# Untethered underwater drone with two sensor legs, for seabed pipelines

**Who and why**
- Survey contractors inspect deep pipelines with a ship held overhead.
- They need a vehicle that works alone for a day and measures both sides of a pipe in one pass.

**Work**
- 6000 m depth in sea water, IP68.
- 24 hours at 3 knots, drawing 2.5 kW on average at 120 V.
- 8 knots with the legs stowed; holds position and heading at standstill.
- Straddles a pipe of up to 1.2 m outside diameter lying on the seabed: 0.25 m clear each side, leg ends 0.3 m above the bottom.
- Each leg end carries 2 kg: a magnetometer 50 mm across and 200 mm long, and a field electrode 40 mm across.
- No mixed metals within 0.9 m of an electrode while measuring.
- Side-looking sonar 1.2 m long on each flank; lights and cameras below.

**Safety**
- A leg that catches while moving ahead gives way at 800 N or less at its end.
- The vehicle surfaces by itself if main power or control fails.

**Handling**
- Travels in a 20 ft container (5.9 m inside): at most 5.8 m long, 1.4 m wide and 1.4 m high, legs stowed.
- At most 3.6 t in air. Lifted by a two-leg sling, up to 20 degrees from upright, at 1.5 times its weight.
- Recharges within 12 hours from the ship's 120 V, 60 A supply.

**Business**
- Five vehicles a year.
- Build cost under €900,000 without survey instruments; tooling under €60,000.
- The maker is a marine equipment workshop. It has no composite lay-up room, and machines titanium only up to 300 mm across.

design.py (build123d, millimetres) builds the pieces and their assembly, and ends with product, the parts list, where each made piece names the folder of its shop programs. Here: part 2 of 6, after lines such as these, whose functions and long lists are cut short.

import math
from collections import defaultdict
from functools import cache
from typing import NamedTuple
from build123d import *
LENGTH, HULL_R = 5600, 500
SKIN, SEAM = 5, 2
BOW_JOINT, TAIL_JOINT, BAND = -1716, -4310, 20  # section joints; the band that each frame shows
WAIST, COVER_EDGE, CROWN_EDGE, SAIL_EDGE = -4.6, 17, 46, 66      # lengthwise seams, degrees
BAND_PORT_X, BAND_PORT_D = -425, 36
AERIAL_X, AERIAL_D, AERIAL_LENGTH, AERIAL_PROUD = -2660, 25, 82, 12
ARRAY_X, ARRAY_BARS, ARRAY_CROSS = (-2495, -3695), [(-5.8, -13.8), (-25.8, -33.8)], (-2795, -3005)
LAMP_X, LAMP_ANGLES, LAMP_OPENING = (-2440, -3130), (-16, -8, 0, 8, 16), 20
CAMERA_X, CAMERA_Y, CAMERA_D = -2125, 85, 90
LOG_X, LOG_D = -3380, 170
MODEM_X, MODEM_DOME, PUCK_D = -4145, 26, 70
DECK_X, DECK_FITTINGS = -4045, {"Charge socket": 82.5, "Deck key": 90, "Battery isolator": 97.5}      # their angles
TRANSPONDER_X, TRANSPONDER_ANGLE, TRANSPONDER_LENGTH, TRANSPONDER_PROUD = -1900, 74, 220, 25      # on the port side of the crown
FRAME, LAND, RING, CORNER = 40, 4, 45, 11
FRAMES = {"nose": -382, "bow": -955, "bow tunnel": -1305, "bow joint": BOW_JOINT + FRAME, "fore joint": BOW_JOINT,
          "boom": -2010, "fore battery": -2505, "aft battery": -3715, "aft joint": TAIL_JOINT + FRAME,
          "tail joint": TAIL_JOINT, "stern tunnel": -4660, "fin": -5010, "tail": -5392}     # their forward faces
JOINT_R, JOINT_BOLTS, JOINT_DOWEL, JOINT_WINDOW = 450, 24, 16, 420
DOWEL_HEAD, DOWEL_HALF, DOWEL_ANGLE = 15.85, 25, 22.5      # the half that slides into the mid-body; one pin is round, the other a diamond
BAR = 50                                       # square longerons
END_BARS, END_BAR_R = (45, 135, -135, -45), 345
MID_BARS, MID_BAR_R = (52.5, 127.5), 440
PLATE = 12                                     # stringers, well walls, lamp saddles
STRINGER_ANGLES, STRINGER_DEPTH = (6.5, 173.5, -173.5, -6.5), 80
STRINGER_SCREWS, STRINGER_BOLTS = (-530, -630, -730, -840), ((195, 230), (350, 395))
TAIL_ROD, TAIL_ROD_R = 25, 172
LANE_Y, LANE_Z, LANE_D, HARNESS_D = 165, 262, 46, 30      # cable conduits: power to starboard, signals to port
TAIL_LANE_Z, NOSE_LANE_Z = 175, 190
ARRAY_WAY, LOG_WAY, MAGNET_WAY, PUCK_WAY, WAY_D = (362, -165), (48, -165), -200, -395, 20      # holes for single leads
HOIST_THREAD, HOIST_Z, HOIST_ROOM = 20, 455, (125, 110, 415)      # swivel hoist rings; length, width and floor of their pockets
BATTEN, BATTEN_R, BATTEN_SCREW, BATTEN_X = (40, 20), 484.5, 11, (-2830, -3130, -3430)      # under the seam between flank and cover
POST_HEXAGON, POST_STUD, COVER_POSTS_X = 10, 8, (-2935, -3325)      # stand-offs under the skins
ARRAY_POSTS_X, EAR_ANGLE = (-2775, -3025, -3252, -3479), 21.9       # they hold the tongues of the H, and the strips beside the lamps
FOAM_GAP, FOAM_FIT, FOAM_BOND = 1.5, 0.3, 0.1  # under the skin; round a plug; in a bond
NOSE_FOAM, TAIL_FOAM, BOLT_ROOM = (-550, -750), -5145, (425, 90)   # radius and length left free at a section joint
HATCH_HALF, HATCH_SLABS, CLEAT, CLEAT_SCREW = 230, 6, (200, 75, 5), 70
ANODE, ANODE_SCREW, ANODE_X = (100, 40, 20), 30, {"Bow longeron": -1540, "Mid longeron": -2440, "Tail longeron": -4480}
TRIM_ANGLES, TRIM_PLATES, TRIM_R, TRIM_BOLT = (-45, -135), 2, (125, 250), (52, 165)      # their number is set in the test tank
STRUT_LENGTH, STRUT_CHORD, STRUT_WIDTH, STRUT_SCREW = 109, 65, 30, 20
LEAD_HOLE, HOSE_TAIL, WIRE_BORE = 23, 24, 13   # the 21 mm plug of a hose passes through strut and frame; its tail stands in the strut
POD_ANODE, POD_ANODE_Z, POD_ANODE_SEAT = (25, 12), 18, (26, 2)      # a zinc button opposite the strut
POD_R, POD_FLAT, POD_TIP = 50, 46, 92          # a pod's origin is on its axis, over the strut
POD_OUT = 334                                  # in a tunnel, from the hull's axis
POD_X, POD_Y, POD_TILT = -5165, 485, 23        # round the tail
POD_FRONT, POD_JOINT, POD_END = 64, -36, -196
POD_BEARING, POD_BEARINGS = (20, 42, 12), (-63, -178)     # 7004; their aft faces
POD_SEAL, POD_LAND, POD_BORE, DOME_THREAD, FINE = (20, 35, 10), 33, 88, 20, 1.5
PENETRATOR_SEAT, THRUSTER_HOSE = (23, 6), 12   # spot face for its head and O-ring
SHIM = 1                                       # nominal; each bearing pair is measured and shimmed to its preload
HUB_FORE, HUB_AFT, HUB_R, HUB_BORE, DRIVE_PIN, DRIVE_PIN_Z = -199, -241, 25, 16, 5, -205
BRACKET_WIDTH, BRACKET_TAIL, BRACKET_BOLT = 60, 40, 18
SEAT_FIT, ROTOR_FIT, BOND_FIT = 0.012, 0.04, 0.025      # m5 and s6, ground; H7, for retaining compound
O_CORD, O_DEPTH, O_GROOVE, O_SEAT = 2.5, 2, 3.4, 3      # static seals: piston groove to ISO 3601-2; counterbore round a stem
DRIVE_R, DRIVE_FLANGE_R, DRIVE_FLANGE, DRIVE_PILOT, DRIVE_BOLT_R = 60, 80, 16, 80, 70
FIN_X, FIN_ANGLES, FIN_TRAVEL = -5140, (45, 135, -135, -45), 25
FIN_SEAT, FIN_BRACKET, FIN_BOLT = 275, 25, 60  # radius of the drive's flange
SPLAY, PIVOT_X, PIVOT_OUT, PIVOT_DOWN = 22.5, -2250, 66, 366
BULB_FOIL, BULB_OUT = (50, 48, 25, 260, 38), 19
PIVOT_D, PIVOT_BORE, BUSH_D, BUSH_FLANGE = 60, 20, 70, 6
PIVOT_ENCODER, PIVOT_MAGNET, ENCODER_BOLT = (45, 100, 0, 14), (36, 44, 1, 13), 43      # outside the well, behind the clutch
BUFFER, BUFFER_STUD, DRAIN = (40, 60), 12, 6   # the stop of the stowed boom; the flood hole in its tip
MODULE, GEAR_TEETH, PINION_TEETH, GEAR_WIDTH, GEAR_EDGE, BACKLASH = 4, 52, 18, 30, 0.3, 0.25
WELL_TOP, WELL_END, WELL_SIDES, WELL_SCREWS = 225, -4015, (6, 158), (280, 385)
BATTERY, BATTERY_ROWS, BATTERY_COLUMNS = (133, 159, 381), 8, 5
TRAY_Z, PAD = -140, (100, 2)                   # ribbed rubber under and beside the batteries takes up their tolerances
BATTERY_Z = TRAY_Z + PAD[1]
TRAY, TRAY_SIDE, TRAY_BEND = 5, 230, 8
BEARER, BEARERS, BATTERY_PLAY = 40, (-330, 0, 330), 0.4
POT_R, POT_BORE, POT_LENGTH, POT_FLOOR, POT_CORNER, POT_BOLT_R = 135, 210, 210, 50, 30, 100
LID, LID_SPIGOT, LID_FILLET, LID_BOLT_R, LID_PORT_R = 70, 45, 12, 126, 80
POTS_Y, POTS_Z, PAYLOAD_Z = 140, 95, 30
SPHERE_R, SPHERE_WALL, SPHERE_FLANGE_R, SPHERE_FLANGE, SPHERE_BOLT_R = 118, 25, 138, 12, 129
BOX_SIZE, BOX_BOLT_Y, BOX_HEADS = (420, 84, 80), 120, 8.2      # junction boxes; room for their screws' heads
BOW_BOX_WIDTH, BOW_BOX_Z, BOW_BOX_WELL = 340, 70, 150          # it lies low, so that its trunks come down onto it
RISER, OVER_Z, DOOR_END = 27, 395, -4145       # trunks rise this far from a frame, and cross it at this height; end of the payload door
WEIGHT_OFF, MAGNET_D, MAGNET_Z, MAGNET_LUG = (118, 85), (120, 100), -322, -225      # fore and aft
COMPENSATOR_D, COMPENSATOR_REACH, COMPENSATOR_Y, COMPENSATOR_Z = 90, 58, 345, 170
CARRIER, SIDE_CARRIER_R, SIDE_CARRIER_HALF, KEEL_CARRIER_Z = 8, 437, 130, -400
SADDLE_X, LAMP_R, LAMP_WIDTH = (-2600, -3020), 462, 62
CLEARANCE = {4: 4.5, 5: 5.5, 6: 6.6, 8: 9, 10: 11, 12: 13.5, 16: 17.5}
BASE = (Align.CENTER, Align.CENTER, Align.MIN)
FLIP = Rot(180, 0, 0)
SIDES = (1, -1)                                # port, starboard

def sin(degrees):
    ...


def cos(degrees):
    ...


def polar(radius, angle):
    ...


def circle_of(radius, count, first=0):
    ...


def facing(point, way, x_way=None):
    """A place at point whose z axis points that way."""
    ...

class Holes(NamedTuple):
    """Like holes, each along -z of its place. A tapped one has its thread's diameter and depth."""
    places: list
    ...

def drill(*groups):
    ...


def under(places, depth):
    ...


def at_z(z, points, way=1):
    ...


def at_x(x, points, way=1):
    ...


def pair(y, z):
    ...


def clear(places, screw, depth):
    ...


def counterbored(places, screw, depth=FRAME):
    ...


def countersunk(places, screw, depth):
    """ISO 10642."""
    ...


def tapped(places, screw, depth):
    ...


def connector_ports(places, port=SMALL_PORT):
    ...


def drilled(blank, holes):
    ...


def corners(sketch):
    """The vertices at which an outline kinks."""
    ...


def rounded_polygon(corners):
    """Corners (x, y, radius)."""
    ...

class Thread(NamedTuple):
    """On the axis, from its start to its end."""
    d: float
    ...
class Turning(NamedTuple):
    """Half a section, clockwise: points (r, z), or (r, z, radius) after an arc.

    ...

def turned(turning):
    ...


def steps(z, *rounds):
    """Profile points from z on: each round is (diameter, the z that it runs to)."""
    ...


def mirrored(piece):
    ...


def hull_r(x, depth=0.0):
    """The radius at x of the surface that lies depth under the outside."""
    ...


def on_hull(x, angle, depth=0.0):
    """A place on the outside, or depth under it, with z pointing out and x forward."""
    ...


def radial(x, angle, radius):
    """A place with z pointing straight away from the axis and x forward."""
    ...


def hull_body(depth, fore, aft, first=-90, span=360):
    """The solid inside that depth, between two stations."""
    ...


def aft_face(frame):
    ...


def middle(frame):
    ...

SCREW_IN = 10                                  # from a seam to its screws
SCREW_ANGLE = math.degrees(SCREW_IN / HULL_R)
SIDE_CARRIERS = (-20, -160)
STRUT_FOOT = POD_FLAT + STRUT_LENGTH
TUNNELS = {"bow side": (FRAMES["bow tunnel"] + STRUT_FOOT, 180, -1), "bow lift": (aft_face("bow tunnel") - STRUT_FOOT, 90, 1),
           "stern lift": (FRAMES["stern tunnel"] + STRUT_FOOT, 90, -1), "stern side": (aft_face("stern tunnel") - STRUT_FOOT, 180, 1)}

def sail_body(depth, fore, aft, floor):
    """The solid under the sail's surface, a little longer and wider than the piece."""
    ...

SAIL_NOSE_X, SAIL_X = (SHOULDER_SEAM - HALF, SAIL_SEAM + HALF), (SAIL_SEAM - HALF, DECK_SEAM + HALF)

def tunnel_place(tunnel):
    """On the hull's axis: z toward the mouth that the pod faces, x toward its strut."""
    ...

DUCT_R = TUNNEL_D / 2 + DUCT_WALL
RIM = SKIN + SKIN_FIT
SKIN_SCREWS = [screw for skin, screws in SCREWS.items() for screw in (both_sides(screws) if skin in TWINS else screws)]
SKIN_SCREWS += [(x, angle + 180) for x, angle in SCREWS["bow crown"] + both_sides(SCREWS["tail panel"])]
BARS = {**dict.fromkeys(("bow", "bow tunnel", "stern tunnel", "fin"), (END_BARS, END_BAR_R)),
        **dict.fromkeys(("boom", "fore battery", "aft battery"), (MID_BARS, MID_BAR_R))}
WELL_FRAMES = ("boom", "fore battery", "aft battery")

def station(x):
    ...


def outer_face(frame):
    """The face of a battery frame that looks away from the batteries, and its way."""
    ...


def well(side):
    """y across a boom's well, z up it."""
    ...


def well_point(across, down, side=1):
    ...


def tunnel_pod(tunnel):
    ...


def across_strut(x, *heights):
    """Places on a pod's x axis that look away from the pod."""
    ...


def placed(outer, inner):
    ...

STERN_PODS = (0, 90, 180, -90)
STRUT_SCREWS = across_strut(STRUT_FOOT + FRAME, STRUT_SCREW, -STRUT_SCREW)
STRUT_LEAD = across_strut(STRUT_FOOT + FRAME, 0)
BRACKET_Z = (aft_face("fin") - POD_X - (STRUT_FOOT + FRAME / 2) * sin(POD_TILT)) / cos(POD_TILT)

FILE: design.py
BRACKET_R = POD_Y + BRACKET_Z * sin(POD_TILT) - (STRUT_FOOT + FRAME / 2) * cos(POD_TILT)
BRACKET_SCREWS = at_x(FRAMES["fin"], pair(BRACKET_BOLT, BRACKET_R))
FIN_SCREWS = at_x(FRAMES["fin"], pair(FIN_BOLT, FIN_SEAT + FIN_BRACKET / 2))
ROD_PLACES = circle_of(TAIL_ROD_R, 4)
SPHERE_BOLTS = circle_of(SPHERE_BOLT_R, 8, 22.5)
BEARER_PLACES = [(y, TRAY_Z - TRAY - BEARER / 2) for y in BEARERS]
POT_BOLTS = circle_of(POT_BOLT_R, 4, 45)
POTS = [facing((aft_face("boom"), side * POTS_Y, POTS_Z), (-1, 0, 0), (0, 1, 0)) for side in SIDES]
POTS += [facing((aft_face("aft battery"), 0, PAYLOAD_Z), (-1, 0, 0), (0, 1, 0))]
POT_SCREWS = at_z(-FRAME, POT_BOLTS, -1)
LUG, LUG_SCREW = 10, 20                        # of the bought cans
LUG_SCREWS = at_x(LUG, pair(LUG_SCREW, 0))
ABOUT = Rot(0, 0, 180)
LUGS = {"scanner": [Pos(aft_face("nose"), 0, -200) * ABOUT],
        "camera": [Pos(aft_face("boom"), side * CAMERA_Y, -305) * ABOUT for side in SIDES],
        "magnet": [Pos(FRAMES["boom"], 0, MAGNET_LUG), Pos(aft_face("aft battery"), 0, MAGNET_LUG) * ABOUT],
        "compensator": [Pos(FRAMES["fore battery"], side * COMPENSATOR_Y, COMPENSATOR_Z) for side in SIDES]}
HOISTS = at_x(FRAMES["boom"], [(0, HOIST_Z)]) + at_x(aft_face("aft battery"), [(0, HOIST_Z)], -1)
BATTEN_ANGLES = (COVER_EDGE, 180 - COVER_EDGE)
BOXES = [Pos(FRAMES["bow"], 0, BOW_BOX_Z), Pos(FRAMES["fore battery"], 0, LANE_Z), Pos(aft_face("aft battery"), 0, LANE_Z) * ABOUT]
BOX_SCREWS = at_x(BOX_SIZE[2], pair(BOX_BOLT_Y, 0))
CARRIER_SCREWS = [(middle(frame), y) for frame in WELL_FRAMES[1:] for y in (-28, 0, 28)]
KEEL_SCREWS = [(middle(frame), y) for frame in WELL_FRAMES[1:] for y in (-70, 70)]
KEEL_TONGUE = 100
TRIM_SCREWS = at_x(-TRIM_PLATES * PLATE, pair(*TRIM_BOLT), -1)      # from the nose frame's aft face


def about_axis(angles, places):
    """Places given at the crown, repeated at these angles."""
    return placed([Rot(angle - 90, 0, 0) for angle in angles], places)


def bar_screws(frame):
    angles, r = BARS[frame]
    return [radial(middle(frame), angle, r + BAR / 2) for angle in angles]


def stringer_screws(end):
    x, way = (FRAMES["nose"], 1) if end == 0 else (aft_face("bow"), -1)
    return at_x(x, [(0, r) for r in STRINGER_BOLTS[end]], way)


def batten_screws(frame, angles=BATTEN_ANGLES):
    x, way = outer_face(frame)
    return about_axis(angles, at_x(x, pair(BATTEN_SCREW, BATTEN_R), way))


def wall_screws(side, outer, frames=WELL_FRAMES):
    """From inside the well."""
    across, way = (WELL_SIDES[1] - PLATE, -side) if outer else (WELL_SIDES[0] + PLATE, side)
    return [well(side) * facing((middle(frame), side * across, -down), (0, way, 0)) for frame in frames for down in WELL_SCREWS]


BUFFERS = [well(side) * Pos(middle("aft battery"), side * (PIVOT_OUT + BULB_OUT), 10 - WELL_TOP) * FLIP for side in SIDES]


def within(frame, places):
    return [place for place in places if aft_face(frame) - 1 < place.position.X < FRAMES[frame] + 1]


def frame_holes(frame):
    fore, aft = FRAMES[frame], aft_face(frame)
    lugs = placed([lug for lugs in LUGS.values() for lug in lugs], under(LUG_SCREWS, LUG))
    holes = [tapped(within(frame, [on_hull(x, angle, RIM) for x, angle in SKIN_SCREWS]), 6, 18), tapped(within(frame, lugs), 6, 18),
             tapped(within(frame, placed(BOXES, under(BOX_SCREWS, BOX_SIZE[2]))), 8, 24),
             tapped(within(frame, HOISTS), HOIST_THREAD, FRAME + 6), tapped(within(frame, BUFFERS), 8, BUFFER_STUD + 4),
             counterbored(within(frame, placed(POTS, POT_SCREWS)), 10)]
    pods = [tunnel_pod(tunnel) for tunnel in TUNNELS]
    holes += [clear(within(frame, placed(pods, STRUT_SCREWS)), 8, FRAME), Holes(within(frame, placed(pods, STRUT_LEAD)), LEAD_HOLE, FRAME + 1)]
    if frame in BARS:
        holes += [tapped(under(bar_screws(frame), BAR), 12, 24)]
    if frame in WELL_FRAMES:
        holes += [tapped(under([p for side in SIDES for outer in (0, 1) for p in wall_screws(side, outer, [frame])], PLATE), 8, 22)]
    if frame in WELL_FRAMES[1:]:
        x, way = outer_face(frame)
        holes += [counterbored(at_x(x, BEARER_PLACES, way), 12), counterbored(batten_screws(frame), 6),
                  tapped(within(frame, about_axis(SIDE_CARRIERS, at_z(SIDE_CARRIER_R, CARRIER_SCREWS))), 10, 22),
                  tapped(within(frame, at_z(KEEL_CARRIER_Z, KEEL_SCREWS, -1)), 10, 22)]
    if frame in ("nose", "tail"):
        holes += [tapped(at_x(fore, SPHERE_BOLTS), 6, 20)]
    holes += {"nose": [clear(about_axis(STRINGER_ANGLES, stringer_screws(0)), 6, FRAME),
                       tapped(about_axis(TRIM_ANGLES, at_x(aft, pair(*TRIM_BOLT), -1)), 10, 28)],
              "bow": [counterbored(about_axis(STRINGER_ANGLES, stringer_screws(1)), 6)],
              "fin": [counterbored(about_axis(STERN_PODS, BRACKET_SCREWS) + about_axis(FIN_ANGLES, FIN_SCREWS) + at_x(fore, ROD_PLACES), 10)],
              "tail": [clear(at_x(aft, ROD_PLACES, -1), 10, FRAME)]}.get(frame, [])
    return [h for h in holes if h.places]


def notch(angle, inner, width, corner=CORNER, mode=Mode.ADD):
    """From a radius outward, in the sketch at hand."""
    with BuildSketch(mode=Mode.PRIVATE) as shape:
        with Locations(Rot(0, 0, angle) * Pos(inner + HULL_R, 0)):
            RectangleRounded(2 * HULL_R, width, corner) if corner else Rectangle(2 * HULL_R, width)
    add(shape.sketch, mode=mode)


def spots(places, width, height=None, corner=2 * CORNER, mode=Mode.ADD):
    """Round or rounded openings, in the sketch at hand."""
    with Locations(*places):
        RectangleRounded(width, height, corner, mode=mode) if height else Circle(width / 2, mode=mode)


def window(radius, lugs, *beams):
    """A round opening less its lugs (angles, inner radius, width) and beams (z, height)."""
    with BuildSketch() as shape:
        Circle(radius)
        for angles, inner, width in lugs:
            for angle in angles:
                notch(angle, inner, width, 2 * CORNER, Mode.SUBTRACT)
        for z, height in beams:
            spots([(0, z)], 3 * HULL_R, height, mode=Mode.SUBTRACT)
        fillet(corners(shape), CORNER)
    return shape.sketch


def seat(angle, inner, width):
    """A notch with its corners relieved for a square bar."""
    notch(angle, inner, width, 0)
    spots([(Rot(0, 0, angle) * Pos(inner + 5, side * (width / 2 - 5))).position for side in SIDES], 17)


BAR_LUGS = (END_BARS, END_BAR_R - 65, 100)
BAY_WINDOW, BAY_WINDOW_Z, BAY_WINDOW_Y = (260, 330), 50, {"fore battery": 155, "aft battery": 270}
CABLE_HOLES = {"bow": {LANE_D: pair(LANE_Y, LANE_Z)}, "boom": {LANE_D: pair(LANE_Y, LANE_Z), WAY_D: [(0, MAGNET_WAY)]},
               "fore battery": {WAY_D: [*pair(*ARRAY_WAY), LOG_WAY], HARNESS_D: pair(2 * BATTERY[1], LANE_Z)}}


def ring_r(frame):
    return round(hull_r(middle(frame), RIM)) - RING


def tunnel_window(frame):
    return window(ring_r(frame), [BAR_LUGS, ((90, 180), POD_OUT - 45, 60)])


def frame_openings(frame):
    with BuildSketch() as openings:
        for angle in BARS.get(frame, [()])[0]:
            seat(angle, BARS[frame][1] - BAR / 2, BAR + 0.4)
        if frame in ("nose", "tail"):
            Circle(SPHERE_R + 2)
            spots([polar(NOSE_LANE_Z - 10, angle) for angle in (45, 135, -135, -45) + (90,) * (frame == "nose")], 50)
        if frame == "nose":
            for angle in (0, 180):
                notch(angle, BAND_PORT_SEAT, BAND_PORT_D + 4, 8.5)
        if frame == "bow":
            add(window(ring_r(frame), [(END_BARS[2:], *BAR_LUGS[1:]), ((0, 180), 325, 130)], (LANE_Z + 100, 310), (BOW_BOX_Z, 60)))
        if frame.endswith("tunnel"):
            add(tunnel_window(frame))
        if frame == "fin":
            add(window(ring_r(frame), [(END_BARS, FIN_SEAT - 10, 170), (STERN_PODS, TAIL_ROD_R - 25, 80)]))
        for d, places in CABLE_HOLES.get(frame, {}).items():
            spots(places, d)
        if frame in WELL_FRAMES:
            for side in SIDES:
                with Locations(Rot(0, 0, side * SPLAY) * Pos(side * sum(WELL_SIDES) / 2, 10 - WELL_TOP - HULL_R / 2)):
                    RectangleRounded(WELL_SIDES[1] - WELL_SIDES[0], HULL_R, 9)
        if frame in WELL_FRAMES[1:]:
            for angle in SIDE_CARRIERS:
                seat(angle, SIDE_CARRIER_R, 2 * SIDE_CARRIER_HALF + 2)
        if frame in ("boom", "aft battery"):
            spots(pair(140, 375), 110, 110)
        if frame == "boom":
            spots(pair(POTS_Y, POTS_Z), 150)
            spots(pair(345, 85), 170, 330)
            spots([(0, -55)], 460, 100)
            spots(pair(345, -185), 120, 130)
        if frame == "fore battery":
            spots([(0, BAY_WINDOW_Z)], 2 * BAY_WINDOW_Y[frame] + BAY_WINDOW[0], BAY_WINDOW[1])
            spots([(0, 375)], 390, 130)
            spots(pair(375, 20), 100, 230)
            spots([(0, -275)], 120, 150)
            notch(-90, -KEEL_CARRIER_Z, 400, 0)
        if frame == "aft battery":
            spots([(0, PAYLOAD_Z)], 150)
            spots(pair(BAY_WINDOW_Y[frame], BAY_WINDOW_Z), *BAY_WINDOW)
            seat(-90, -KEEL_CARRIER_Z, 2 * KEEL_TONGUE + 2)
    return openings.sketch


BAND_PORT_SEAT = 228


def rim_profile(frame):
    """(x, radius) from the narrow face to the wide one, where a short land is left."""
    narrow, wide = sorted((FRAMES[frame], aft_face(frame)), key=hull_r)
    land = wide + math.copysign(LAND, narrow - wide)
    return [(narrow, hull_r(narrow, RIM)), (land, hull_r(land, RIM)), (wide, hull_r(land, RIM))]


@cache
def frame_plate(frame):
    rim, openings = rim_profile(frame), frame_openings(frame)
    with BuildPart() as plate:
        with BuildSketch():
            Polygon((rim[0][0], 0), *rim, (rim[-1][0], 0), align=None)
        revolve(axis=Axis.X)
        with BuildSketch(station(FRAMES[frame] + 1)):
            add(openings)
        extrude(amount=-FRAME - 2, mode=Mode.SUBTRACT)
    return plate.part


def ring_frame(frame):
    return drilled(frame_plate(frame), frame_holes(frame))


def make_nose_frame():
    return ring_frame("nose")


def make_bow_frame():
    return ring_frame("bow")


def make_bow_tunnel_frame():
    return ring_frame("bow tunnel")


def make_boom_frame():
    return ring_frame("boom")


def make_fore_battery_frame():
    return ring_frame("fore battery")


def make_aft_battery_frame():
    return ring_frame("aft battery")


def make_stern_tunnel_frame():
    return ring_frame("stern tunnel")


def make_fin_frame():
    return ring_frame("fin")


def make_tail_frame():
    return ring_frame("tail")


# ---------------------------------------------------------------- Section joints: x = 0 is the joint face
JOINTS = [Pos(BOW_JOINT, 0, 0), Pos(TAIL_JOINT, 0, 0) * ABOUT]
JOINT_SCREWS = at_x(-FRAME, circle_of(JOINT_R, JOINT_BOLTS), -1)
JOINT_DOWELS = circle_of(JOINT_R, 2, DOWEL_ANGLE)
END_BAR_SCREWS = at_x(0, [polar(END_BAR_R, angle) for angle in END_BARS], -1)
MID_BAR_SCREWS = at_x(0, [polar(MID_BAR_R, angle) for angle in MID_BARS])
WALL_ENDS = (432, 472)
WALL_END_SCREWS = at_x(0, [well_point(WELL_SIDES[0] + PLATE / 2, down, side) for side in SIDES for down in WALL_ENDS])


@cache
def joint_window():
    return window(JOINT_WINDOW, [(END_BARS, END_BAR_R - 40, 76)])


def joint_plate(way):
    with BuildPart() as plate:
        for radius, depth in ((HULL_R, BAND), (HULL_R - RIM, FRAME)):
            with BuildSketch(station(0)):
                Circle(radius)
                add(joint_window(), mode=Mode.SUBTRACT)
            extrude(amount=way * depth)
    return plate.part


def joint_holes(way):
    """Of the frame that ends the bow or tail (1), or the mid-body (-1)."""
    frames = ("bow joint", "tail joint") if way > 0 else ("fore joint", "aft joint")
    angles = {round(angle % 360, 1) for x, angle in SKIN_SCREWS for frame in frames if aft_face(frame) < x < FRAMES[frame]}
    angles |= {round((180 - angle) % 360, 1) for angle in angles}
    holes = [tapped([radial(way * (BAND + SCREW_IN), angle, HULL_R - RIM) for angle in sorted(angles)], 6, 18),
             Holes(at_x(0, JOINT_DOWELS, -way), JOINT_DOWEL, FRAME + 1, ream=True)]
    if way > 0:
        return holes + [tapped(under(JOINT_SCREWS, FRAME), 12, FRAME + 4), counterbored(END_BAR_SCREWS, 16)]
    return holes + [clear(JOINT_SCREWS, 12, FRAME), counterbored(MID_BAR_SCREWS, 16), counterbored(WALL_END_SCREWS, 6)]


def make_end_joint_frame():
    return drilled(joint_plate(1), joint_holes(1))


def make_mid_joint_frame():
    return drilled(joint_plate(-1), joint_holes(-1))


# ---------------------------------------------------------------- Bars, along x
class Bar(NamedTuple):
    fore: float
    aft: float
    width: float
    holes: list
    round: bool = False
    height: float = 0                          # if it isn't square


def end_taps(bar_ends, screw, depth):
    return tapped([p for x, way in bar_ends for p in at_x(x, [(0, 0)], way)], screw, depth)


def along_bar(z, middles, pitch):
    return at_z(BAR / 2 + z, [(x + way * pitch, 0) for x in middles for way in SIDES])


def longeron(name, fore, aft, ends, frames, cleats=(), posts=()):
    return Bar(fore, aft, BAR, [end_taps(ends, 16, 32), clear(at_z(BAR / 2, [(middle(frame), 0) for frame in frames]), 12, BAR),
                                tapped(along_bar(0, [ANODE_X[name]], ANODE_SCREW) + along_bar(0, cleats, CLEAT_SCREW) + at_z(BAR / 2, [(x, 0) for x in posts]), 6, 18)])


BAY = aft_face("fore battery"), FRAMES["aft battery"]
MID_BODY = aft_face("fore joint"), FRAMES["aft joint"]
TAIL_CONE = aft_face("fin"), FRAMES["tail"]
TRAY_SCREWS = BAY[1] + 50, BAY[1] + 80             # behind the batteries, which hold down the rest of the tray
BAY_LENGTH, HOUSING_HATCH = BAY[0] - BAY[1], (aft_face("boom") - FRAMES["fore battery"] - BOX_SIZE[2] - BOX_HEADS) / 2
HATCH_SLAB = BAY_LENGTH / HATCH_SLABS
CLEATS_X = [aft_face("boom") - HOUSING_HATCH, *[BAY[0] - k * HATCH_SLAB for k in range(1, HATCH_SLABS, 2)]]      # each holds two slabs
BOW_LONGERON = longeron("Bow longeron", FRAMES["bow"], FRAMES["bow joint"], [(FRAMES["bow joint"], -1)], ("bow", "bow tunnel"))
MID_LONGERON = longeron("Mid longeron", *MID_BODY, list(zip(MID_BODY, SIDES)), WELL_FRAMES, CLEATS_X, COVER_POSTS_X)
TAIL_LONGERON = longeron("Tail longeron", aft_face("tail joint"), aft_face("fin"), [(aft_face("tail joint"), 1)], ("stern tunnel", "fin"))
BATTERY_BAR = Bar(*BAY, BEARER, [end_taps(zip(BAY, SIDES), 12, 28), tapped(at_z(BEARER / 2, [(x, 0) for x in TRAY_SCREWS]), 6, 18)])
SEAM_BATTEN = Bar(*BAY, BATTEN[0], [tapped([p for x, way in zip(BAY, SIDES) for p in at_x(x, pair(BATTEN_SCREW, 0), way)], 6, 21),
                                    tapped([Pos(0, 0, -BATTEN_R) * on_hull(x, 90 + side * SCREW_ANGLE, RIM) for x in BATTEN_X for side in SIDES], 6, BATTEN[1] + 2)],
                  height=BATTEN[1])
TAIL_TIE = Bar(*TAIL_CONE, TAIL_ROD, [end_taps(zip(TAIL_CONE, SIDES), 10, 25)], True)


def sawn(bar):
    with BuildPart() as part:
        with BuildSketch(station(bar.aft)):
            Circle(bar.width / 2) if bar.round else Rectangle(bar.width, bar.height or bar.width)
        extrude(amount=bar.fore - bar.aft)
        drill(*bar.holes)
    return part.part


def make_bow_longeron():
    return sawn(BOW_LONGERON)


def make_mid_longeron():
    return sawn(MID_LONGERON)


def make_tail_longeron():
    return sawn(TAIL_LONGERON)

def make_battery_bar():
    return sawn(BATTERY_BAR)


def make_seam_batten():
    return sawn(SEAM_BATTEN)


def make_tail_tie():
    return sawn(TAIL_TIE)


# ---------------------------------------------------------------- Plates
class Plate(NamedTuple):
    """A flat outline on a plane, its thickness along the plane's z, and what is drilled after it is cut."""
    outline: Sketch
    plane: Plane
    thickness: float
    holes: list = ()


def cut_out(plate):
    with BuildPart() as part:
        with BuildSketch(plate.plane):
            add(plate.outline)
        extrude(amount=plate.thickness, dir=plate.plane.z_dir)
        drill(*plate.holes)
    return part.part


UPRIGHT = Plane.XZ.offset(-PLATE / 2)


def stringer():
    fore, aft = aft_face("nose"), FRAMES["bow"]
    with BuildSketch() as outline:
        with BuildLine():
            top = ThreePointArc(*[(x, hull_r(x, RIM)) for x in (fore, (fore + aft) / 2, aft)])
            Polyline(top @ 1, top @ 1 - (0, STRINGER_DEPTH), top @ 0 - (0, STRINGER_DEPTH), top @ 0)
        make_face()
    return Plate(outline.sketch, UPRIGHT, PLATE, [tapped([on_hull(x, 90, RIM) for x in STRINGER_SCREWS], 6, 18),
                                                  tapped(under(stringer_screws(0) + stringer_screws(1), FRAME), 6, 21)])


def make_stringer():
    return cut_out(stringer())


CENTRES = MODULE * (GEAR_TEETH + PINION_TEETH) / 2
DRIVE_BOLTS = circle_of(DRIVE_BOLT_R, 4, 45)


def well_wall(outer):
    """The inner wall (0), or the outer one to port (1) or starboard (-1)."""
    fore, aft = (FRAMES["boom"], WELL_END) if outer else MID_BODY
    foot = math.floor(math.sqrt((HULL_R - RIM) ** 2 - (WELL_SIDES[1] if outer else WELL_SIDES[0] + PLATE) ** 2))
    with BuildSketch() as outline:
        with Locations(((fore + aft) / 2, -(WELL_TOP + foot) / 2)):
            Rectangle(fore - aft, foot - WELL_TOP)
        if outer:
            with Locations((PIVOT_X, CENTRES - PIVOT_DOWN)):
                RectangleRounded(2 * DRIVE_FLANGE_R + 10, 2 * DRIVE_FLANGE_R + 10, 35)
                Circle(DRIVE_PILOT / 2 + 0.2, mode=Mode.SUBTRACT)      # the countersunk screws locate the drive
    holes = [clear([facing((middle(frame), PLATE / 2, -down), (0, 1, 0)) for frame in WELL_FRAMES for down in WELL_SCREWS], 8, PLATE),
             Holes([facing((PIVOT_X, PLATE / 2, -PIVOT_DOWN), (0, 1, 0))], BUSH_D, PLATE + 25, ream=True)]
    if outer:
        holes += [countersunk([facing((PIVOT_X + x, -outer * PLATE / 2, CENTRES - PIVOT_DOWN + z), (0, -outer, 0)) for x, z in DRIVE_BOLTS], 10, PLATE),
                  tapped([facing((PIVOT_X + x, outer * PLATE / 2, -PIVOT_DOWN), (0, outer, 0)) for x, _ in pair(ENCODER_BOLT, 0)], 5, PLATE + 2)]
    else:
        holes += [tapped([p for x, way in zip(MID_BODY, SIDES) for p in at_x(x, [(0, -down) for down in WALL_ENDS], way)], 6, 21)]
    return Plate(outline.sketch, UPRIGHT, PLATE, holes)


def make_inner_well_wall():
    return cut_out(well_wall(0))


def make_left_well_wall():
    return cut_out(well_wall(1))


def make_right_well_wall():
    return mirrored(make_left_well_wall())


CLEAT_REACH = CLEAT[1] - 15


def cleat():
    """It reaches from a longeron over the hatch's edge."""
    with BuildSketch() as outline:
        spots([(0, CLEAT_REACH - CLEAT[1] / 2)], *CLEAT[:2], 8)
        spots(pair(CLEAT_SCREW, 0), CLEARANCE[6], mode=Mode.SUBTRACT)
    return Plate(outline.sketch, Plane.XY.offset(BAR / 2), CLEAT[2])


def make_cleat():
    return cut_out(cleat())


def trim_plate():
    """Slotted, so that it comes off with its screws loosened."""
    (inner, outer), (y, r) = TRIM_R, TRIM_BOLT
    with BuildSketch() as outline:
        Polygon((-y - 16, inner), (y + 16, inner), (2.5 * y, outer), (-2.5 * y, outer), align=None)
        Circle(outer, mode=Mode.INTERSECT)
        fillet(corners(outline), 5)
        with Locations(*pair(y, inner)):
            SlotCenterToCenter(2 * (r - inner), CLEARANCE[10], 90, mode=Mode.SUBTRACT)
    return Plate(outline.sketch, station(-PLATE), PLATE)


def make_trim_plate():
    return cut_out(trim_plate())


# ---------------------------------------------------------------- Payload carriers
ARRAY_SCREWS = [(x, y) for x in (ARRAY_X[0] - 120, ARRAY_X[1] + 120) for y in (-80, 80)]
ARRAY_LEAD = (sum(ARRAY_CROSS) / 2, 0)
ARRAY_POSTS = at_z(SIDE_CARRIER_R + CARRIER, [(x, 0) for x in ARRAY_POSTS_X])
SADDLE_SCREWS = [(x, y) for x in SADDLE_X for y in (-100, 100)]
LOG_NECK = 120
LOG_SCREWS = [(LOG_X + x, y) for x, y in circle_of(72, 4, 45)]
KEEL_UNDER = KEEL_CARRIER_Z - CARRIER


def side_carrier():
    fore, aft = ARRAY_X[0], aft_face("aft battery")
    with BuildSketch() as outline:
        spots([((fore + aft) / 2, 0)], fore - aft, 2 * SIDE_CARRIER_HALF, 10)
        spots(CARRIER_SCREWS, CLEARANCE[10], mode=Mode.SUBTRACT)
        spots(ARRAY_SCREWS, CLEARANCE[8], mode=Mode.SUBTRACT)
        spots([ARRAY_LEAD], 46, mode=Mode.SUBTRACT)
    return Plate(outline.sketch, Plane.XY.offset(SIDE_CARRIER_R), CARRIER, [tapped(ARRAY_POSTS, 6, CARRIER + 3)])


def make_side_carrier():
    return cut_out(side_carrier())


def keel_carrier():
    fore, aft, half = LAMP_X[0] + 20, aft_face("aft battery"), 160
    shoulder = FRAMES["aft battery"] + 5
    port = [(fore, half, 10), (shoulder, half, 10), (shoulder, KEEL_TONGUE, 0), (aft, KEEL_TONGUE, 10)]
    with BuildSketch() as outline:
        add(rounded_polygon(port + [(x, -y, r) for x, y, r in reversed(port)]))
        spots(KEEL_SCREWS, CLEARANCE[10], mode=Mode.SUBTRACT)
        spots([(LOG_X, 0)], LOG_NECK + 2, mode=Mode.SUBTRACT)
        spots([(LAMP_X[0] - 30, 0)], 40, 200, 15, Mode.SUBTRACT)
    return Plate(outline.sketch, Plane.XY.offset(KEEL_UNDER), CARRIER, [clear(at_z(KEEL_CARRIER_Z, SADDLE_SCREWS + LOG_SCREWS), 6, CARRIER)])


def make_keel_carrier():
    return cut_out(keel_carrier())


def lamp_saddle():
    """A flat for each lamp bar, and an ear under each strip of the belly."""
    half, across = (LAMP_ANGLES[1] - LAMP_ANGLES[0]) / 2, WELL_SIDES[0] - 1.5
    flats = [polar(LAMP_R / cos(half), angle - 90 + half) for angle in LAMP_ANGLES if angle >= 0]
    port = [*flats, polar(HULL_R, LAMP_OPENING - 90), well_point(across, HULL_R), well_point(across, (across * sin(SPLAY) - KEEL_UNDER) / cos(SPLAY))]
    with BuildSketch() as outline:
        Polygon(*port, *[(-y, z) for y, z in reversed(port)], align=None)
        Circle(HULL_R - RIM, mode=Mode.INTERSECT)
    places = [radial(0, angle - 90, LAMP_R) for angle in LAMP_ANGLES] + at_z(KEEL_UNDER, [(0, y) for x, y in SADDLE_SCREWS[:2]])
    return Plate(outline.sketch, station(-PLATE / 2), PLATE, [tapped(places, 6, 16), tapped([radial(0, side * EAR_ANGLE - 90, HULL_R - RIM) for side in SIDES], 6, 18)])


def make_lamp_saddle():
    return cut_out(lamp_saddle())


# ---------------------------------------------------------------- Battery tray
TRAY_HALF, TRAY_GAP = BATTERY[1] * BATTERY_COLUMNS / 2 + PAD[1], 5
TRAY_HOLES = countersunk(at_z(TRAY_Z, [(x, y) for x in TRAY_SCREWS for y in BEARERS]), 6, TRAY)


def make_battery_tray():
    with BuildPart() as tray:
        with BuildSketch(station(BAY[1] + TRAY_GAP)):
            for grow, mode in ((TRAY, Mode.ADD), (0, Mode.SUBTRACT)):
                spots([(0, TRAY_Z + TRAY_SIDE)], 2 * (TRAY_HALF + grow), 2 * (TRAY_SIDE + grow), TRAY_BEND + grow, mode)
            split(bisect_by=Plane.XZ.offset(-TRAY_Z - TRAY_SIDE))
        extrude(amount=BAY[0] - BAY[1] - 2 * TRAY_GAP)
        drill(TRAY_HOLES)
    return tray.part


# ================================================================ Buoyancy foam
# The vehicle displaces 2700 litres. At 6000 m it gains 22 kg of lift: the sea goes from 1.025 to 1.0545, the foam (2.8 GPa) shrinks less.
# With both weights it is 40 kg heavy at the surface and 18 at the seabed. There it drops the aft one, and with its spheres half full it is
# level and neutral, its weight 21 below its buoyancy. Without the forward one too it has 44 kg of lift, and 22 left at the surface.
FOAM_R = HULL_R - SKIN - FOAM_GAP
HATCH_FOOT, HARNESS_TOP = BATTERY_Z + BATTERY[2], LANE_Z + 8
SLOT = 2 * CORNER + 2


def foam_blank(fore, aft):
    return hull_body(SKIN + FOAM_GAP, fore, aft)


def bar_notches(angles, r):
    for angle in angles:
        notch(angle, r - BAR / 2 - CORNER, BAR + 0.6)


def lane_slots(low=TAIL_LANE_Z, high=LANE_Z, mode=Mode.ADD):
    with Locations(*pair(LANE_Y, (low + high) / 2)):
        SlotOverall(high - low + LANE_D, LANE_D, 90, mode=mode) if high > low else Circle(LANE_D / 2, mode=mode)


BOX_UNDER, BOX_OVER, BOX_SIDE = LANE_Z - BOX_SIZE[1] / 2, LANE_Z + BOX_SIZE[1] / 2, BOX_SIZE[0] / 2


def box_pocket(box, width, length):
    """Open to the top, for a junction box and its plugs, with a slot through the slab in line with each of its screws."""
    (x, _, z), way = box.position, math.copysign(1, box.x_axis.direction.X)
    with BuildSketch(station(x), mode=Mode.PRIVATE) as pocket:
        notch(90, z - BOX_SIZE[1] / 2 - 6, width + 12)
    extrude(pocket.sketch, amount=way * length, mode=Mode.SUBTRACT)
    with BuildSketch(station(x), mode=Mode.PRIVATE) as slots:
        spots(pair(BOX_BOLT_Y, z + (HULL_R - SLOT) / 2), SLOT, HULL_R, CORNER)
    extrude(slots.sketch, amount=way * HULL_R, mode=Mode.SUBTRACT)


def hoist_notch(mode=Mode.ADD):
    notch(90, HOIST_ROOM[2], HOIST_ROOM[1], mode=mode)


def nose_foam(fore, aft):
    with BuildPart() as slab:
        add(foam_blank(fore, aft))
        with BuildSketch(station(fore)):
            for angle in STRINGER_ANGLES:
                notch(angle, round(hull_r(fore, RIM)) - STRINGER_DEPTH - 15, SLOT)
            spots([(0, NOSE_LANE_Z)], 70)
        extrude(amount=aft - fore, mode=Mode.SUBTRACT)
        if aft == FRAMES["bow"]:
            box_pocket(BOXES[0], 2 * LANE_Y + LANE_D, BOW_BOX_WELL)
    return slab.part


def make_first_nose_foam():
    return nose_foam(*NOSE_FOAM)


def make_second_nose_foam():
    return nose_foam(NOSE_FOAM[1], FRAMES["bow"])


CHANNEL_R = DUCT_R + 0.03
TUNNEL_BAYS = {"bow side": (aft_face("bow"), FRAMES["bow tunnel"]), "bow lift": (aft_face("bow tunnel"), FRAMES["bow joint"]),
               "stern lift": (aft_face("tail joint"), FRAMES["stern tunnel"]), "stern side": (aft_face("stern tunnel"), FRAMES["fin"])}


def tunnel_slab(tunnel, way):
    """The slab ahead of (1) or behind (-1) a duct's axis, before its channel is cut."""
    x, angle, toward = TUNNELS[tunnel]
    face, lane = TUNNEL_BAYS[tunnel][way < 0], LANE_Z if x > -LENGTH / 2 else TAIL_LANE_Z
    with BuildPart() as slab:
        add(foam_blank(max(x, face), min(x, face)))
        with BuildSketch(station(x)):
            bar_notches(END_BARS, END_BAR_R)
            spots(pair(LANE_Y, lane), LANE_D)
            for a in (90, 180) * (way == toward):      # this duct's strut, and the screws of the next one
                with Locations(polar(POD_OUT, a)):
                    SlotOverall(STRUT_CHORD + 8, STRUT_WIDTH + 5, a)
        extrude(amount=face - x, mode=Mode.SUBTRACT)
        if way == toward:                              # for the next thruster's lead, and a key for its screws
            with BuildSketch(station(face)):
                a, b = Vector(polar(POD_OUT, 270 - angle)), Vector(-LANE_Y, lane)
                SlotCenterPoint((a + b) / 2, b, SLOT)
                notch(270 - angle, POD_OUT - 45, 80)
            extrude(amount=-way * 55, mode=Mode.SUBTRACT)
    return slab.part


def tunnel_foam(tunnel, way):
    with BuildPart() as foam:
        add(tunnel_slab(tunnel, way))
        with Locations(tunnel_place(tunnel) * Rot(0, 0, 90)):
            Cylinder(CHANNEL_R, 3 * HULL_R, mode=Mode.SUBTRACT)
    return foam.part


def make_bow_side_fore_foam():
    return tunnel_foam("bow side", 1)


def make_bow_side_aft_foam():
    return tunnel_foam("bow side", -1)


def make_bow_lift_fore_foam():
    return tunnel_foam("bow lift", 1)


def make_bow_lift_aft_foam():
    return tunnel_foam("bow lift", -1)


def make_stern_lift_fore_foam():
    return tunnel_foam("stern lift", 1)


def make_stern_lift_aft_foam():
    return tunnel_foam("stern lift", -1)


def make_stern_side_fore_foam():
    return tunnel_foam("stern side", 1)


def make_stern_side_aft_foam():
    return tunnel_foam("stern side", -1)


def prism(outline, fore, aft):
    with BuildPart() as slab:
        with BuildSketch(station(aft)):
            add(outline)
        extrude(amount=fore - aft)
    return slab.part


def plug(opening, fore, aft, *lanes_z, fit=FOAM_FIT):
    """It fills a frame's window."""
    with BuildSketch() as outline:
        add(opening)
        offset(amount=-fit)
        if lanes_z:
            lane_slots(min(lanes_z), max(lanes_z), Mode.SUBTRACT)
    return prism(outline.sketch, fore, aft)


def make_joint_foam():
    return plug(joint_window(), FRAME, -FRAME, LANE_Z, TAIL_LANE_Z)


def make_bow_window_foam():
    return plug(tunnel_window("bow tunnel"), FRAMES["bow tunnel"], aft_face("bow tunnel"), LANE_Z)


def make_stern_window_foam():
    return plug(tunnel_window("stern tunnel"), FRAMES["stern tunnel"], aft_face("stern tunnel"), TAIL_LANE_Z)


def make_bay_window_foam():
    with BuildSketch() as opening:
        spots([(0, 0)], *BAY_WINDOW)
    return plug(opening.sketch, 0, -FRAME, fit=0.05)


def make_tail_foam():
    """It slides on the ties, round the trim sphere and in between the fin drives."""
    aft = FRAMES["tail"]
    with BuildPart() as slab:
        add(foam_blank(TAIL_FOAM, aft))
        with BuildSketch(station(aft)):
            Circle(SPHERE_R + 3)
            spots(ROD_PLACES, TAIL_ROD + 0.6)
            SlotCenterPoint(polar(SPHERE_R, 45), polar(NOSE_LANE_Z - 10, 45), SLOT)
        extrude(amount=TAIL_FOAM - aft, mode=Mode.SUBTRACT)
        with BuildSketch(station(aft)):
            Circle(SPHERE_FLANGE_R + 4)
        extrude(amount=2 * (SPHERE_FLANGE + 8), mode=Mode.SUBTRACT)
        with BuildSketch(station(TAIL_FOAM)):
            for angle in FIN_ANGLES:
                notch(angle, 0, 2 * DRIVE_FLANGE_R + 4, 0)
        extrude(amount=FIN_X - DRIVE_FLANGE_R - 0.5 - TAIL_FOAM, mode=Mode.SUBTRACT)
    return slab.part


CAP_FOAM, PUMP_ROOM = -5450, (90, -5565)       # its front; diameter and floor of the trim pump's pocket


def make_tail_cap_foam():
    """Bonded into the cap, and hollow for the trim sphere, its pump and the pump's lead."""
    d, floor = PUMP_ROOM
    with BuildPart() as core:
        add(hull_body(SKIN + FOAM_BOND, CAP_FOAM, -LENGTH))
        with Locations(facing((CAP_FOAM, 0, 0), (-1, 0, 0))):
            Cone(SPHERE_R, d / 2, SPHERE_R - d / 2, align=BASE, mode=Mode.SUBTRACT)
        with BuildSketch(station(CAP_FOAM)):
            Circle(d / 2)
            notch(45, 0, SLOT)
        extrude(amount=floor - CAP_FOAM, mode=Mode.SUBTRACT)
    return core.part


def joint_bay_blank(joint_face, far):
    """Next to a section joint it leaves room for the bolts."""
    with BuildPart() as blank:
        for x, radius in ((joint_face, BOLT_ROOM[0]), (joint_face + math.copysign(BOLT_ROOM[1], far - joint_face), FOAM_R)):
            with BuildSketch(station(x)):
                Circle(radius)
            extrude(amount=far - x)
    return blank.part


def keel_cut(across, down):
    """All that lies between the two wells, out to that side."""
    add(rounded_polygon([(*well_point(across, depth, side), radius)
                         for side, depth, radius in ((1, 600, 0), (1, down, CORNER), (-1, down, CORNER), (-1, 600, 0))]))


TRANSPONDER_AT = radial(TRANSPONDER_X, TRANSPONDER_ANGLE, HULL_R + TRANSPONDER_PROUD)
TRANSPONDER_WAY = polar(HULL_R + TRANSPONDER_PROUD - TRANSPONDER_LENGTH - 40, TRANSPONDER_ANGLE)


def make_fore_bay_foam():
    with BuildPart() as slab:
        add(joint_bay_blank(MID_BODY[0], FRAMES["boom"]))
        with BuildSketch(station(MID_BODY[0])):
            bar_notches(MID_BARS, MID_BAR_R)
            spots(pair(LANE_Y, LANE_Z), LANE_D)
            keel_cut(WELL_SIDES[0] + PLATE + 0.5, WELL_TOP - 20)
        extrude(amount=FRAMES["boom"] - MID_BODY[0], mode=Mode.SUBTRACT)
        with BuildSketch(station(FRAMES["boom"])):
            hoist_notch()
        extrude(amount=HOIST_ROOM[0], mode=Mode.SUBTRACT)
        with BuildSketch(station(FRAMES["boom"])):     # from the transponder to the port conduit
            with Locations((Vector(TRANSPONDER_WAY) + Vector(LANE_Y, LANE_Z)) / 2):
                SlotCenterToCenter(LANE_Y - TRANSPONDER_WAY[0], HARNESS_D + 6)
        extrude(amount=TRANSPONDER_X - FRAMES["boom"] + HARNESS_D, mode=Mode.SUBTRACT)
        with Locations(TRANSPONDER_AT):                # its seat, and the way down to the ascent magnet
            CounterBoreHole(HARNESS_D / 2, PUCK_D / 2 + 0.1, TRANSPONDER_LENGTH, 2 * HULL_R)
    return slab.part


def bolt_cover(middle_angle):
    """It fills the groove behind a section joint's bolts, from one longeron to the next or to the keel's wall, and the skins shut it in."""
    with BuildSketch() as ring:
        Circle(HULL_R - RIM)
        Circle(BOLT_ROOM[0] + FOAM_FIT, mode=Mode.SUBTRACT)
        for angle in MID_BARS:
            notch(angle, 0, BAR + 2 * FOAM_FIT, 0, Mode.SUBTRACT)
        with BuildSketch(mode=Mode.SUBTRACT):
            keel_cut(WELL_SIDES[0] + PLATE + FOAM_FIT, WELL_TOP)
    arc = ring.faces().sort_by_distance((*polar(HULL_R, middle_angle), 0))[0]
    return prism(arc, BOLT_COVER / 2, -BOLT_COVER / 2)


BOLT_HEAD = 12
BOLT_COVER = BOLT_ROOM[1] - BOLT_HEAD - 2 * FOAM_FIT


def make_top_bolt_cover_foam():
    return bolt_cover(90)


def make_side_bolt_cover_foam():
    return bolt_cover(0)


SAIL_FOAM = (-2548, -3500, 240)                # from, to, width


def make_sail_foam():
    """Bonded into the sail, and slotted for the aerial and its lead."""
    fore, aft, width = SAIL_FOAM
    with BuildPart() as core:
        add(sail_body(SKIN + FOAM_BOND, *SAIL_X, 400))
        with BuildSketch(station(fore)):
            Rectangle(width, 4 * HULL_R)
            Circle(FOAM_R + 1, mode=Mode.SUBTRACT)
        extrude(amount=aft - fore, mode=Mode.INTERSECT)
        with Locations((fore, 0, HULL_R)):
            Box(2 * (fore - AERIAL_X + AERIAL_D), AERIAL_D + 5, HULL_R, mode=Mode.SUBTRACT)
    return core.part


def hatch_outline(groove=50):
    """A keystone between the longerons, with a rebate for the cleats and grooves for harnesses and trunks."""
    angle, side = MID_BARS[0], BAR / 2 + FOAM_FIT
    along = lambda r: (r * cos(angle) - side * sin(angle), r * sin(angle) + side * cos(angle))
    port = [(HATCH_HALF, HATCH_FOOT, 0), (*along((HATCH_HALF + side * sin(angle)) / cos(angle)), CORNER), (*along(2 * HULL_R), 0)]
    with BuildSketch() as outline:
        add(rounded_polygon(port + [(-y, z, r) for y, z, r in reversed(port)]))
        Circle(FOAM_R, mode=Mode.INTERSECT)
        for bar in MID_BARS:
            notch(bar, MID_BAR_R + BAR / 2, 2 * (CLEAT_REACH + CORNER + 1), mode=Mode.SUBTRACT)
        spots([(0, HARNESS_TOP - 50)], 40, 100, CORNER, Mode.SUBTRACT)
        spots(pair(LANE_Y - 2, HARNESS_TOP - 40), groove, 100, CORNER, Mode.SUBTRACT)
    return outline.sketch


def make_battery_hatch_foam():
    return prism(hatch_outline(), 0, 0.2 - HATCH_SLAB)


def make_end_hatch_foam():
    """Next to a battery frame it has a pocket, in which harnesses and trunks rise to cross the frame."""
    with BuildPart() as hatch:
        add(make_battery_hatch_foam())
        with BuildSketch(station(0)):
            spots([(0, OVER_Z + 15 - 100)], BOX_SIZE[0] - 30, 200, CORNER)
        extrude(amount=-RISER - 33, mode=Mode.SUBTRACT)
    return hatch.part


def make_housing_hatch_foam():
    return prism(hatch_outline(76), 0, -HOUSING_HATCH)


def wing(inside, length, batten=False):
    """Beside the hatch, under the port longeron: inside lists the corners from the hatch's edge on."""
    edge, top = HATCH_HALF + 1, math.tan(math.radians(MID_BARS[0]))
    with BuildSketch() as outline:
        add(rounded_polygon([(edge, edge * top, 0), *inside, (HULL_R, inside[-1][1], 0), (HULL_R, HULL_R * top, 0)]))
        Circle(FOAM_R, mode=Mode.INTERSECT)
        notch(MID_BARS[0], MID_BAR_R - BAR / 2 - CORNER, BAR + 0.6, mode=Mode.SUBTRACT)
        if batten:
            notch(COVER_EDGE, BATTEN_R - BATTEN[1] / 2 - CORNER, BATTEN[0] + 0.6, mode=Mode.SUBTRACT)
    return prism(outline.sketch, length / 2, -length / 2)


def make_battery_wing_foam():
    """It keeps the outer batteries down, and lets them slide inward to the hatch."""
    lip, side = TRAY_HALF - 55, TRAY_HALF + TRAY
    return wing([(HATCH_HALF + 1, HARNESS_TOP, 0), (lip, HARNESS_TOP, CORNER), (lip, HATCH_FOOT, 0), (side, HATCH_FOOT, CORNER), (side, -15, 0)], HATCH_SLAB - 0.2, True)


HOUSING_WING, CRADLE, CRADLE_TOP = 160, 110, 10


def make_housing_wing_foam():
    side, top = POTS_Y + POT_R + 2, POTS_Z + POT_R - 20
    return wing([(HATCH_HALF + 1, top, 0), (side, top, 40), (side, CRADLE_TOP, 0)], HOUSING_WING)


def make_cradle_foam():
    """Under the two forward housings, ahead of the boom drives."""
    with BuildSketch() as cuts:
        spots(pair(POTS_Y, POTS_Z), 2 * POT_R + 1)
        notch(90, CRADLE_TOP, 3 * HULL_R, 0)
        keel_cut(WELL_SIDES[1] + 0.5, WELL_TOP - 10)
    with BuildSketch() as outline:
        Circle(FOAM_R)
        add(cuts.sketch, mode=Mode.SUBTRACT)
    return prism(outline.sketch, aft_face("boom"), aft_face("boom") - CRADLE)


KEEL_SLAB, KEEL_SLABS_X = 75, (-2180, -2255, -2330, -3935)


def make_keel_slab_foam():
    with BuildSketch() as outline:
        keel_cut(WELL_SIDES[0], WELL_TOP + 8)
        Circle(FOAM_R, mode=Mode.INTERSECT)
    return prism(outline.sketch, 0, -KEEL_SLAB)


KEY_SEAT, PUCK_SEAT, HATCH_LEDGE = 440, 420, 12
BOX_WELL = aft_face("aft battery") - WELL_END


@cache
def payload_slab():
    fore = aft_face("aft battery")
    with BuildPart() as slab:
        with BuildSketch(station(fore)):
            Circle(FOAM_R)
        extrude(amount=-BOX_WELL)
        with BuildSketch(station(fore)):
            bar_notches(MID_BARS, MID_BAR_R)
            lane_slots()
            spots([(0, PAYLOAD_Z)], 2 * POT_R + 2)
            keel_cut(WELL_SIDES[1] + 0.5, WELL_TOP - 10)
            notch(90, BOX_UNDER - 6, BOX_SIZE[0] + 12 - 2 * HATCH_LEDGE)      # the plugs' well
            notch(90, BOX_OVER, BOX_SIZE[0] + 12, 0)
        extrude(amount=-BOX_WELL, mode=Mode.SUBTRACT)
        box_pocket(BOXES[2], BOX_SIZE[0], BOX_SIZE[2] + 5)
    return slab.part


@cache
def aft_bay_slab():
    with BuildPart() as slab:
        add(joint_bay_blank(MID_BODY[1], WELL_END))
        with BuildSketch(station(WELL_END)):
            bar_notches(MID_BARS, MID_BAR_R)
            lane_slots()
            notch(-90, PUCK_SEAT, PUCK_D + 2 * CORNER + 2)
            for side in SIDES:
                with Locations(Rot(0, 0, side * SPLAY) * Pos(side * (WELL_SIDES[0] + PLATE / 2), 15 - WELL_TOP - HULL_R / 2)):
                    RectangleRounded(SLOT, HULL_R, CORNER)
            notch(-90, -PUCK_WAY - 15, 30)
        extrude(amount=MID_BODY[1] - WELL_END, mode=Mode.SUBTRACT)
        with BuildSketch(station(WELL_END)):           # for the housing's plugs, and the leads of magnet, coupler and modem
            spots([(0, PAYLOAD_Z)], 2 * LID_PORT_R + 50)
            spots([(0, (PAYLOAD_Z + BOX_OVER) / 2)], 2 * LID_PORT_R + 10, BOX_OVER - PAYLOAD_Z, CORNER)
            notch(-90, 0, 64)
        extrude(amount=DOOR_END - WELL_END, mode=Mode.SUBTRACT)
        with BuildSketch(station(WELL_END)):           # for its lid, with the screws' heads
            spots([(0, PAYLOAD_Z)], 2 * POT_R + 2)
        extrude(amount=BOX_WELL - POT_LENGTH - LID - 12, mode=Mode.SUBTRACT)
        with BuildSketch(station(WELL_END)):
            for angle in DECK_FITTINGS.values():
                notch(angle, KEY_SEAT, 2 * BAND_PORT_D)
        extrude(amount=2 * (DECK_X - WELL_END), mode=Mode.SUBTRACT)
    return slab.part


def payload_door(start, fit):
    """The way by which a hand reaches the payload housing's plugs, and the housing comes out to port."""
    with BuildSketch() as way:
        with Locations((start, PAYLOAD_Z)):
            Rectangle(HULL_R, 2 * (POT_R + 1 - fit), align=(Align.MIN, Align.CENTER))
    return prism(way.sketch, FRAMES["aft battery"], DOOR_END + fit)


def beside_door(block):
    with BuildPart() as slab:
        add(block)
        add(payload_door(0, 0), mode=Mode.SUBTRACT)
    return slab.part


def make_payload_foam():
    return beside_door(payload_slab()).solids().sort_by(SortBy.VOLUME)[-1]


def make_payload_wing_foam():
    """Over the door."""
    return beside_door(payload_slab()).solids().sort_by(SortBy.VOLUME)[0]


def make_aft_bay_foam():
    return beside_door(aft_bay_slab())


def make_payload_door_foam():
    """It lies between the housing's side and the skin."""
    fore = aft_face("aft battery")
    with BuildPart() as door:
        with BuildSketch(station(fore)):
            Circle(HULL_R - RIM)
            lane_slots(mode=Mode.SUBTRACT)
            spots([(0, PAYLOAD_Z)], 2 * LID_PORT_R + 50, mode=Mode.SUBTRACT)
        extrude(amount=DOOR_END - fore)
        add(payload_door(LID_PORT_R + 15, FOAM_FIT), mode=Mode.INTERSECT)
        with BuildSketch(station(fore)):
            spots([(0, PAYLOAD_Z)], 2 * (POT_R + FOAM_BOND))
        extrude(amount=-POT_LENGTH - LID - 12, mode=Mode.SUBTRACT)
    return door.part


def make_box_hatch_foam():
    """It lies on the ledges of the plugs' well, bridges the plugs on the box's top, and lifts out when the aft deck is off."""
    fore = aft_face("aft battery")
    with BuildPart() as hatch:
        with BuildSketch(station(fore - FOAM_FIT)):
            notch(90, BOX_OVER, BOX_SIZE[0] + 12 - 2 * FOAM_FIT, 0)
            Circle(HULL_R - RIM, mode=Mode.INTERSECT)
            spots([(0, BOX_OVER)], 2 * LID_PORT_R, 2 * (KEY_SEAT + 20 - BOX_OVER), mode=Mode.SUBTRACT)      # for the deck fittings' leads
        extrude(amount=2 * FOAM_FIT - BOX_WELL)
        with BuildSketch(station(fore)):
            spots([(0, BOX_OVER)], 2 * HULL_R, 2 * (OVER_Z + 15 - BOX_OVER))
        extrude(amount=-BOX_SIZE[2] - 5, mode=Mode.SUBTRACT)
        with BuildSketch(station(fore)):               # it passes the hoist ring as it lifts
            notch(90, 0, HOIST_ROOM[1])
        extrude(amount=-HOIST_ROOM[0], mode=Mode.SUBTRACT)
    return hatch.part


# Strips: corners (y, z) and length. Each is the same end for end, but for the stand-off's hole in the array strip.
BILGE_STRIP = [well_point(WELL_SIDES[1], 266), well_point(WELL_SIDES[1], 464), (359, -335), (361.5, -274), (391.5, -187.5)], BAY_LENGTH
KEEL_STRIP = [well_point(WELL_SIDES[0], down, side) for side, down in ((1, 205), (-1, 205), (-1, 424), (1, 424))], 245
FLOOR_STRIP = [(60, TRAY_Z - TRAY), (215, TRAY_Z - TRAY), (215, -184), (60, -184)], BAY_LENGTH - 2 * TRAY_GAP
BELLY_STRIP = [(160, KEEL_UNDER), (-160, KEEL_UNDER), (-160, -464), (-60, -489), (60, -489), (160, -464)], 117
ARRAY_STRIP = [(y, SIDE_CARRIER_R + z) for y, z in ((51, CARRIER), (51, 52), (-51, 52), (-51, CARRIER))], 227
POST_IN = 15                                   # from the end of an array strip to its stand-off
ARRAY_STRIP_HOLES = [Holes(at_z(ARRAY_STRIP[0][1][1], [(ARRAY_STRIP[1] / 2 - POST_IN, 0)]), POST_HEXAGON + 3, 46)]
PACKER = BAY_LENGTH - BATTERY[0] * BATTERY_ROWS - BATTERY_PLAY


def strip(points, length):
    with BuildSketch() as outline:
        Polygon(*points, align=None)
    return prism(outline.sketch, length / 2, -length / 2)


def make_bilge_foam():
    return strip(*BILGE_STRIP)


def make_keel_foam():
    return strip(*KEEL_STRIP)


def make_floor_foam():
    return strip(*FLOOR_STRIP)


def make_belly_foam():
    return strip(*BELLY_STRIP)


def make_array_foam():
    return drilled(strip(*ARRAY_STRIP), ARRAY_STRIP_HOLES)


def make_packer_foam():
    """It fills the tray behind the last row of batteries, and is faced to the gap that they leave."""
    with BuildSketch() as outline:
        RectangleRounded(BATTERY[1] * BATTERY_COLUMNS, BATTERY[2], TRAY_BEND)
    return prism(outline.sketch, PACKER, 0)


# ================================================================ Thrusters: z toward the nose, x along the strut
# A case is pushed shut without turning, so that its leads lie still, and four flush screws outside the seal hold it. Its mouth is
# wider than the O-ring, which passes the screw holes untouched and enters its bore by a 20 degree cone
SPIGOT, MOUTH, MOUTH_STEP, LEAD_IN, GROOVE_END, RELIEF = 27, 14, 1.5, 20, 24, 3
CASE_SCREW_Z, CASE_SCREW_ANGLES = 7.5, range(30, 360, 90)

def sealed_spigot(joint, bore):
    """Profile and groove of the male half, running toward -z."""
    return (steps(joint, (bore + 2 * MOUTH_STEP - 0.1, joint - MOUTH + 0.5), (bore - 0.1, joint - SPIGOT)),
            [(bore / 2 - O_DEPTH, joint - GROOVE_END, joint - GROOVE_END + O_GROOVE)])


def sealed_socket(joint, bore):
    cone = MOUTH_STEP * cos(LEAD_IN) / sin(LEAD_IN)
    return steps(joint - SPIGOT - 2, (bore, joint - MOUTH - cone)) + steps(joint - MOUTH, (bore + 2 * MOUTH_STEP, joint))


def o_ring_z(joint):
    return joint - GROOVE_END + O_GROOVE / 2


def case_screws(joint, radius):
    return placed([Rot(0, 0, angle) for angle in CASE_SCREW_ANGLES], across_strut(radius, joint - CASE_SCREW_Z))


def spigot_taps(joint, bore):
    return tapped(case_screws(joint, bore / 2 + MOUTH_STEP - 0.05), 5, 9.5)


DOME_R, DOME_RING, DOME_STEM = 27, 6, 52
DOME_FOOT, DOME_SEAL = POD_FRONT + DOME_RING, POD_FRONT - O_SEAT
NUT_END = HUB_AFT - 18


def pod_nose():
    profile, grooves = sealed_spigot(POD_JOINT, POD_BORE)
    seat = POD_BEARINGS[0] + POD_BEARING[2] + SHIM
    return Turning([*steps(DOME_SEAL, (DOME_THREAD + 4, POD_FRONT)), (DOME_R + DOME_RING, POD_FRONT), (POD_R, 36, 32), (POD_R, POD_JOINT), *profile,
                    *steps(POD_BEARINGS[0], (POD_BEARING[1] + BOND_FIT, seat), (36, seat + 5)), *steps(seat + 5, (DOME_THREAD - FINE, DOME_SEAL))],
                   grooves, threads=[Thread(DOME_THREAD, FINE, DOME_SEAL, DOME_FOOT - DOME_STEM - 4)])


WIRE_WAY, FLAT_END = 33, -STRUT_CHORD / 2 - 0.5
PENETRATOR_AT = across_strut(POD_FLAT - PENETRATOR_SEAT[1], 0)
POD_ANODE_AT = Rot(0, 0, 180) * across_strut(POD_R - POD_ANODE_SEAT[1], POD_ANODE_Z)[0]
POD_NOSE_HOLES = [tapped([POD_ANODE_AT], 6, POST_STUD + 3), Holes(PENETRATOR_AT, WIRE_BORE, POD_FLAT + WIRE_WAY + 1),
                  Holes(at_z(POD_BEARINGS[0], [(-WIRE_WAY, 0)], -1), 12, -POD_BEARINGS[0] - 2),
                  tapped(across_strut(POD_FLAT, STRUT_SCREW, -STRUT_SCREW), 8, 15), connector_ports(PENETRATOR_AT), spigot_taps(POD_JOINT, POD_BORE)]


def make_pod_nose():
    with BuildPart() as nose:
        add(turned(pod_nose()))
        with Locations((POD_FLAT, 0, FLAT_END)):
            Box(POD_R, 2 * POD_R, 2 * POD_R, align=(Align.MIN, Align.CENTER, Align.MIN), mode=Mode.SUBTRACT)
        drill(Holes(across_strut(POD_FLAT, 0), *PENETRATOR_SEAT), Holes(under([POD_ANODE_AT], -POD_ANODE_SEAT[1]), *POD_ANODE_SEAT), *POD_NOSE_HOLES)
    return nose.part
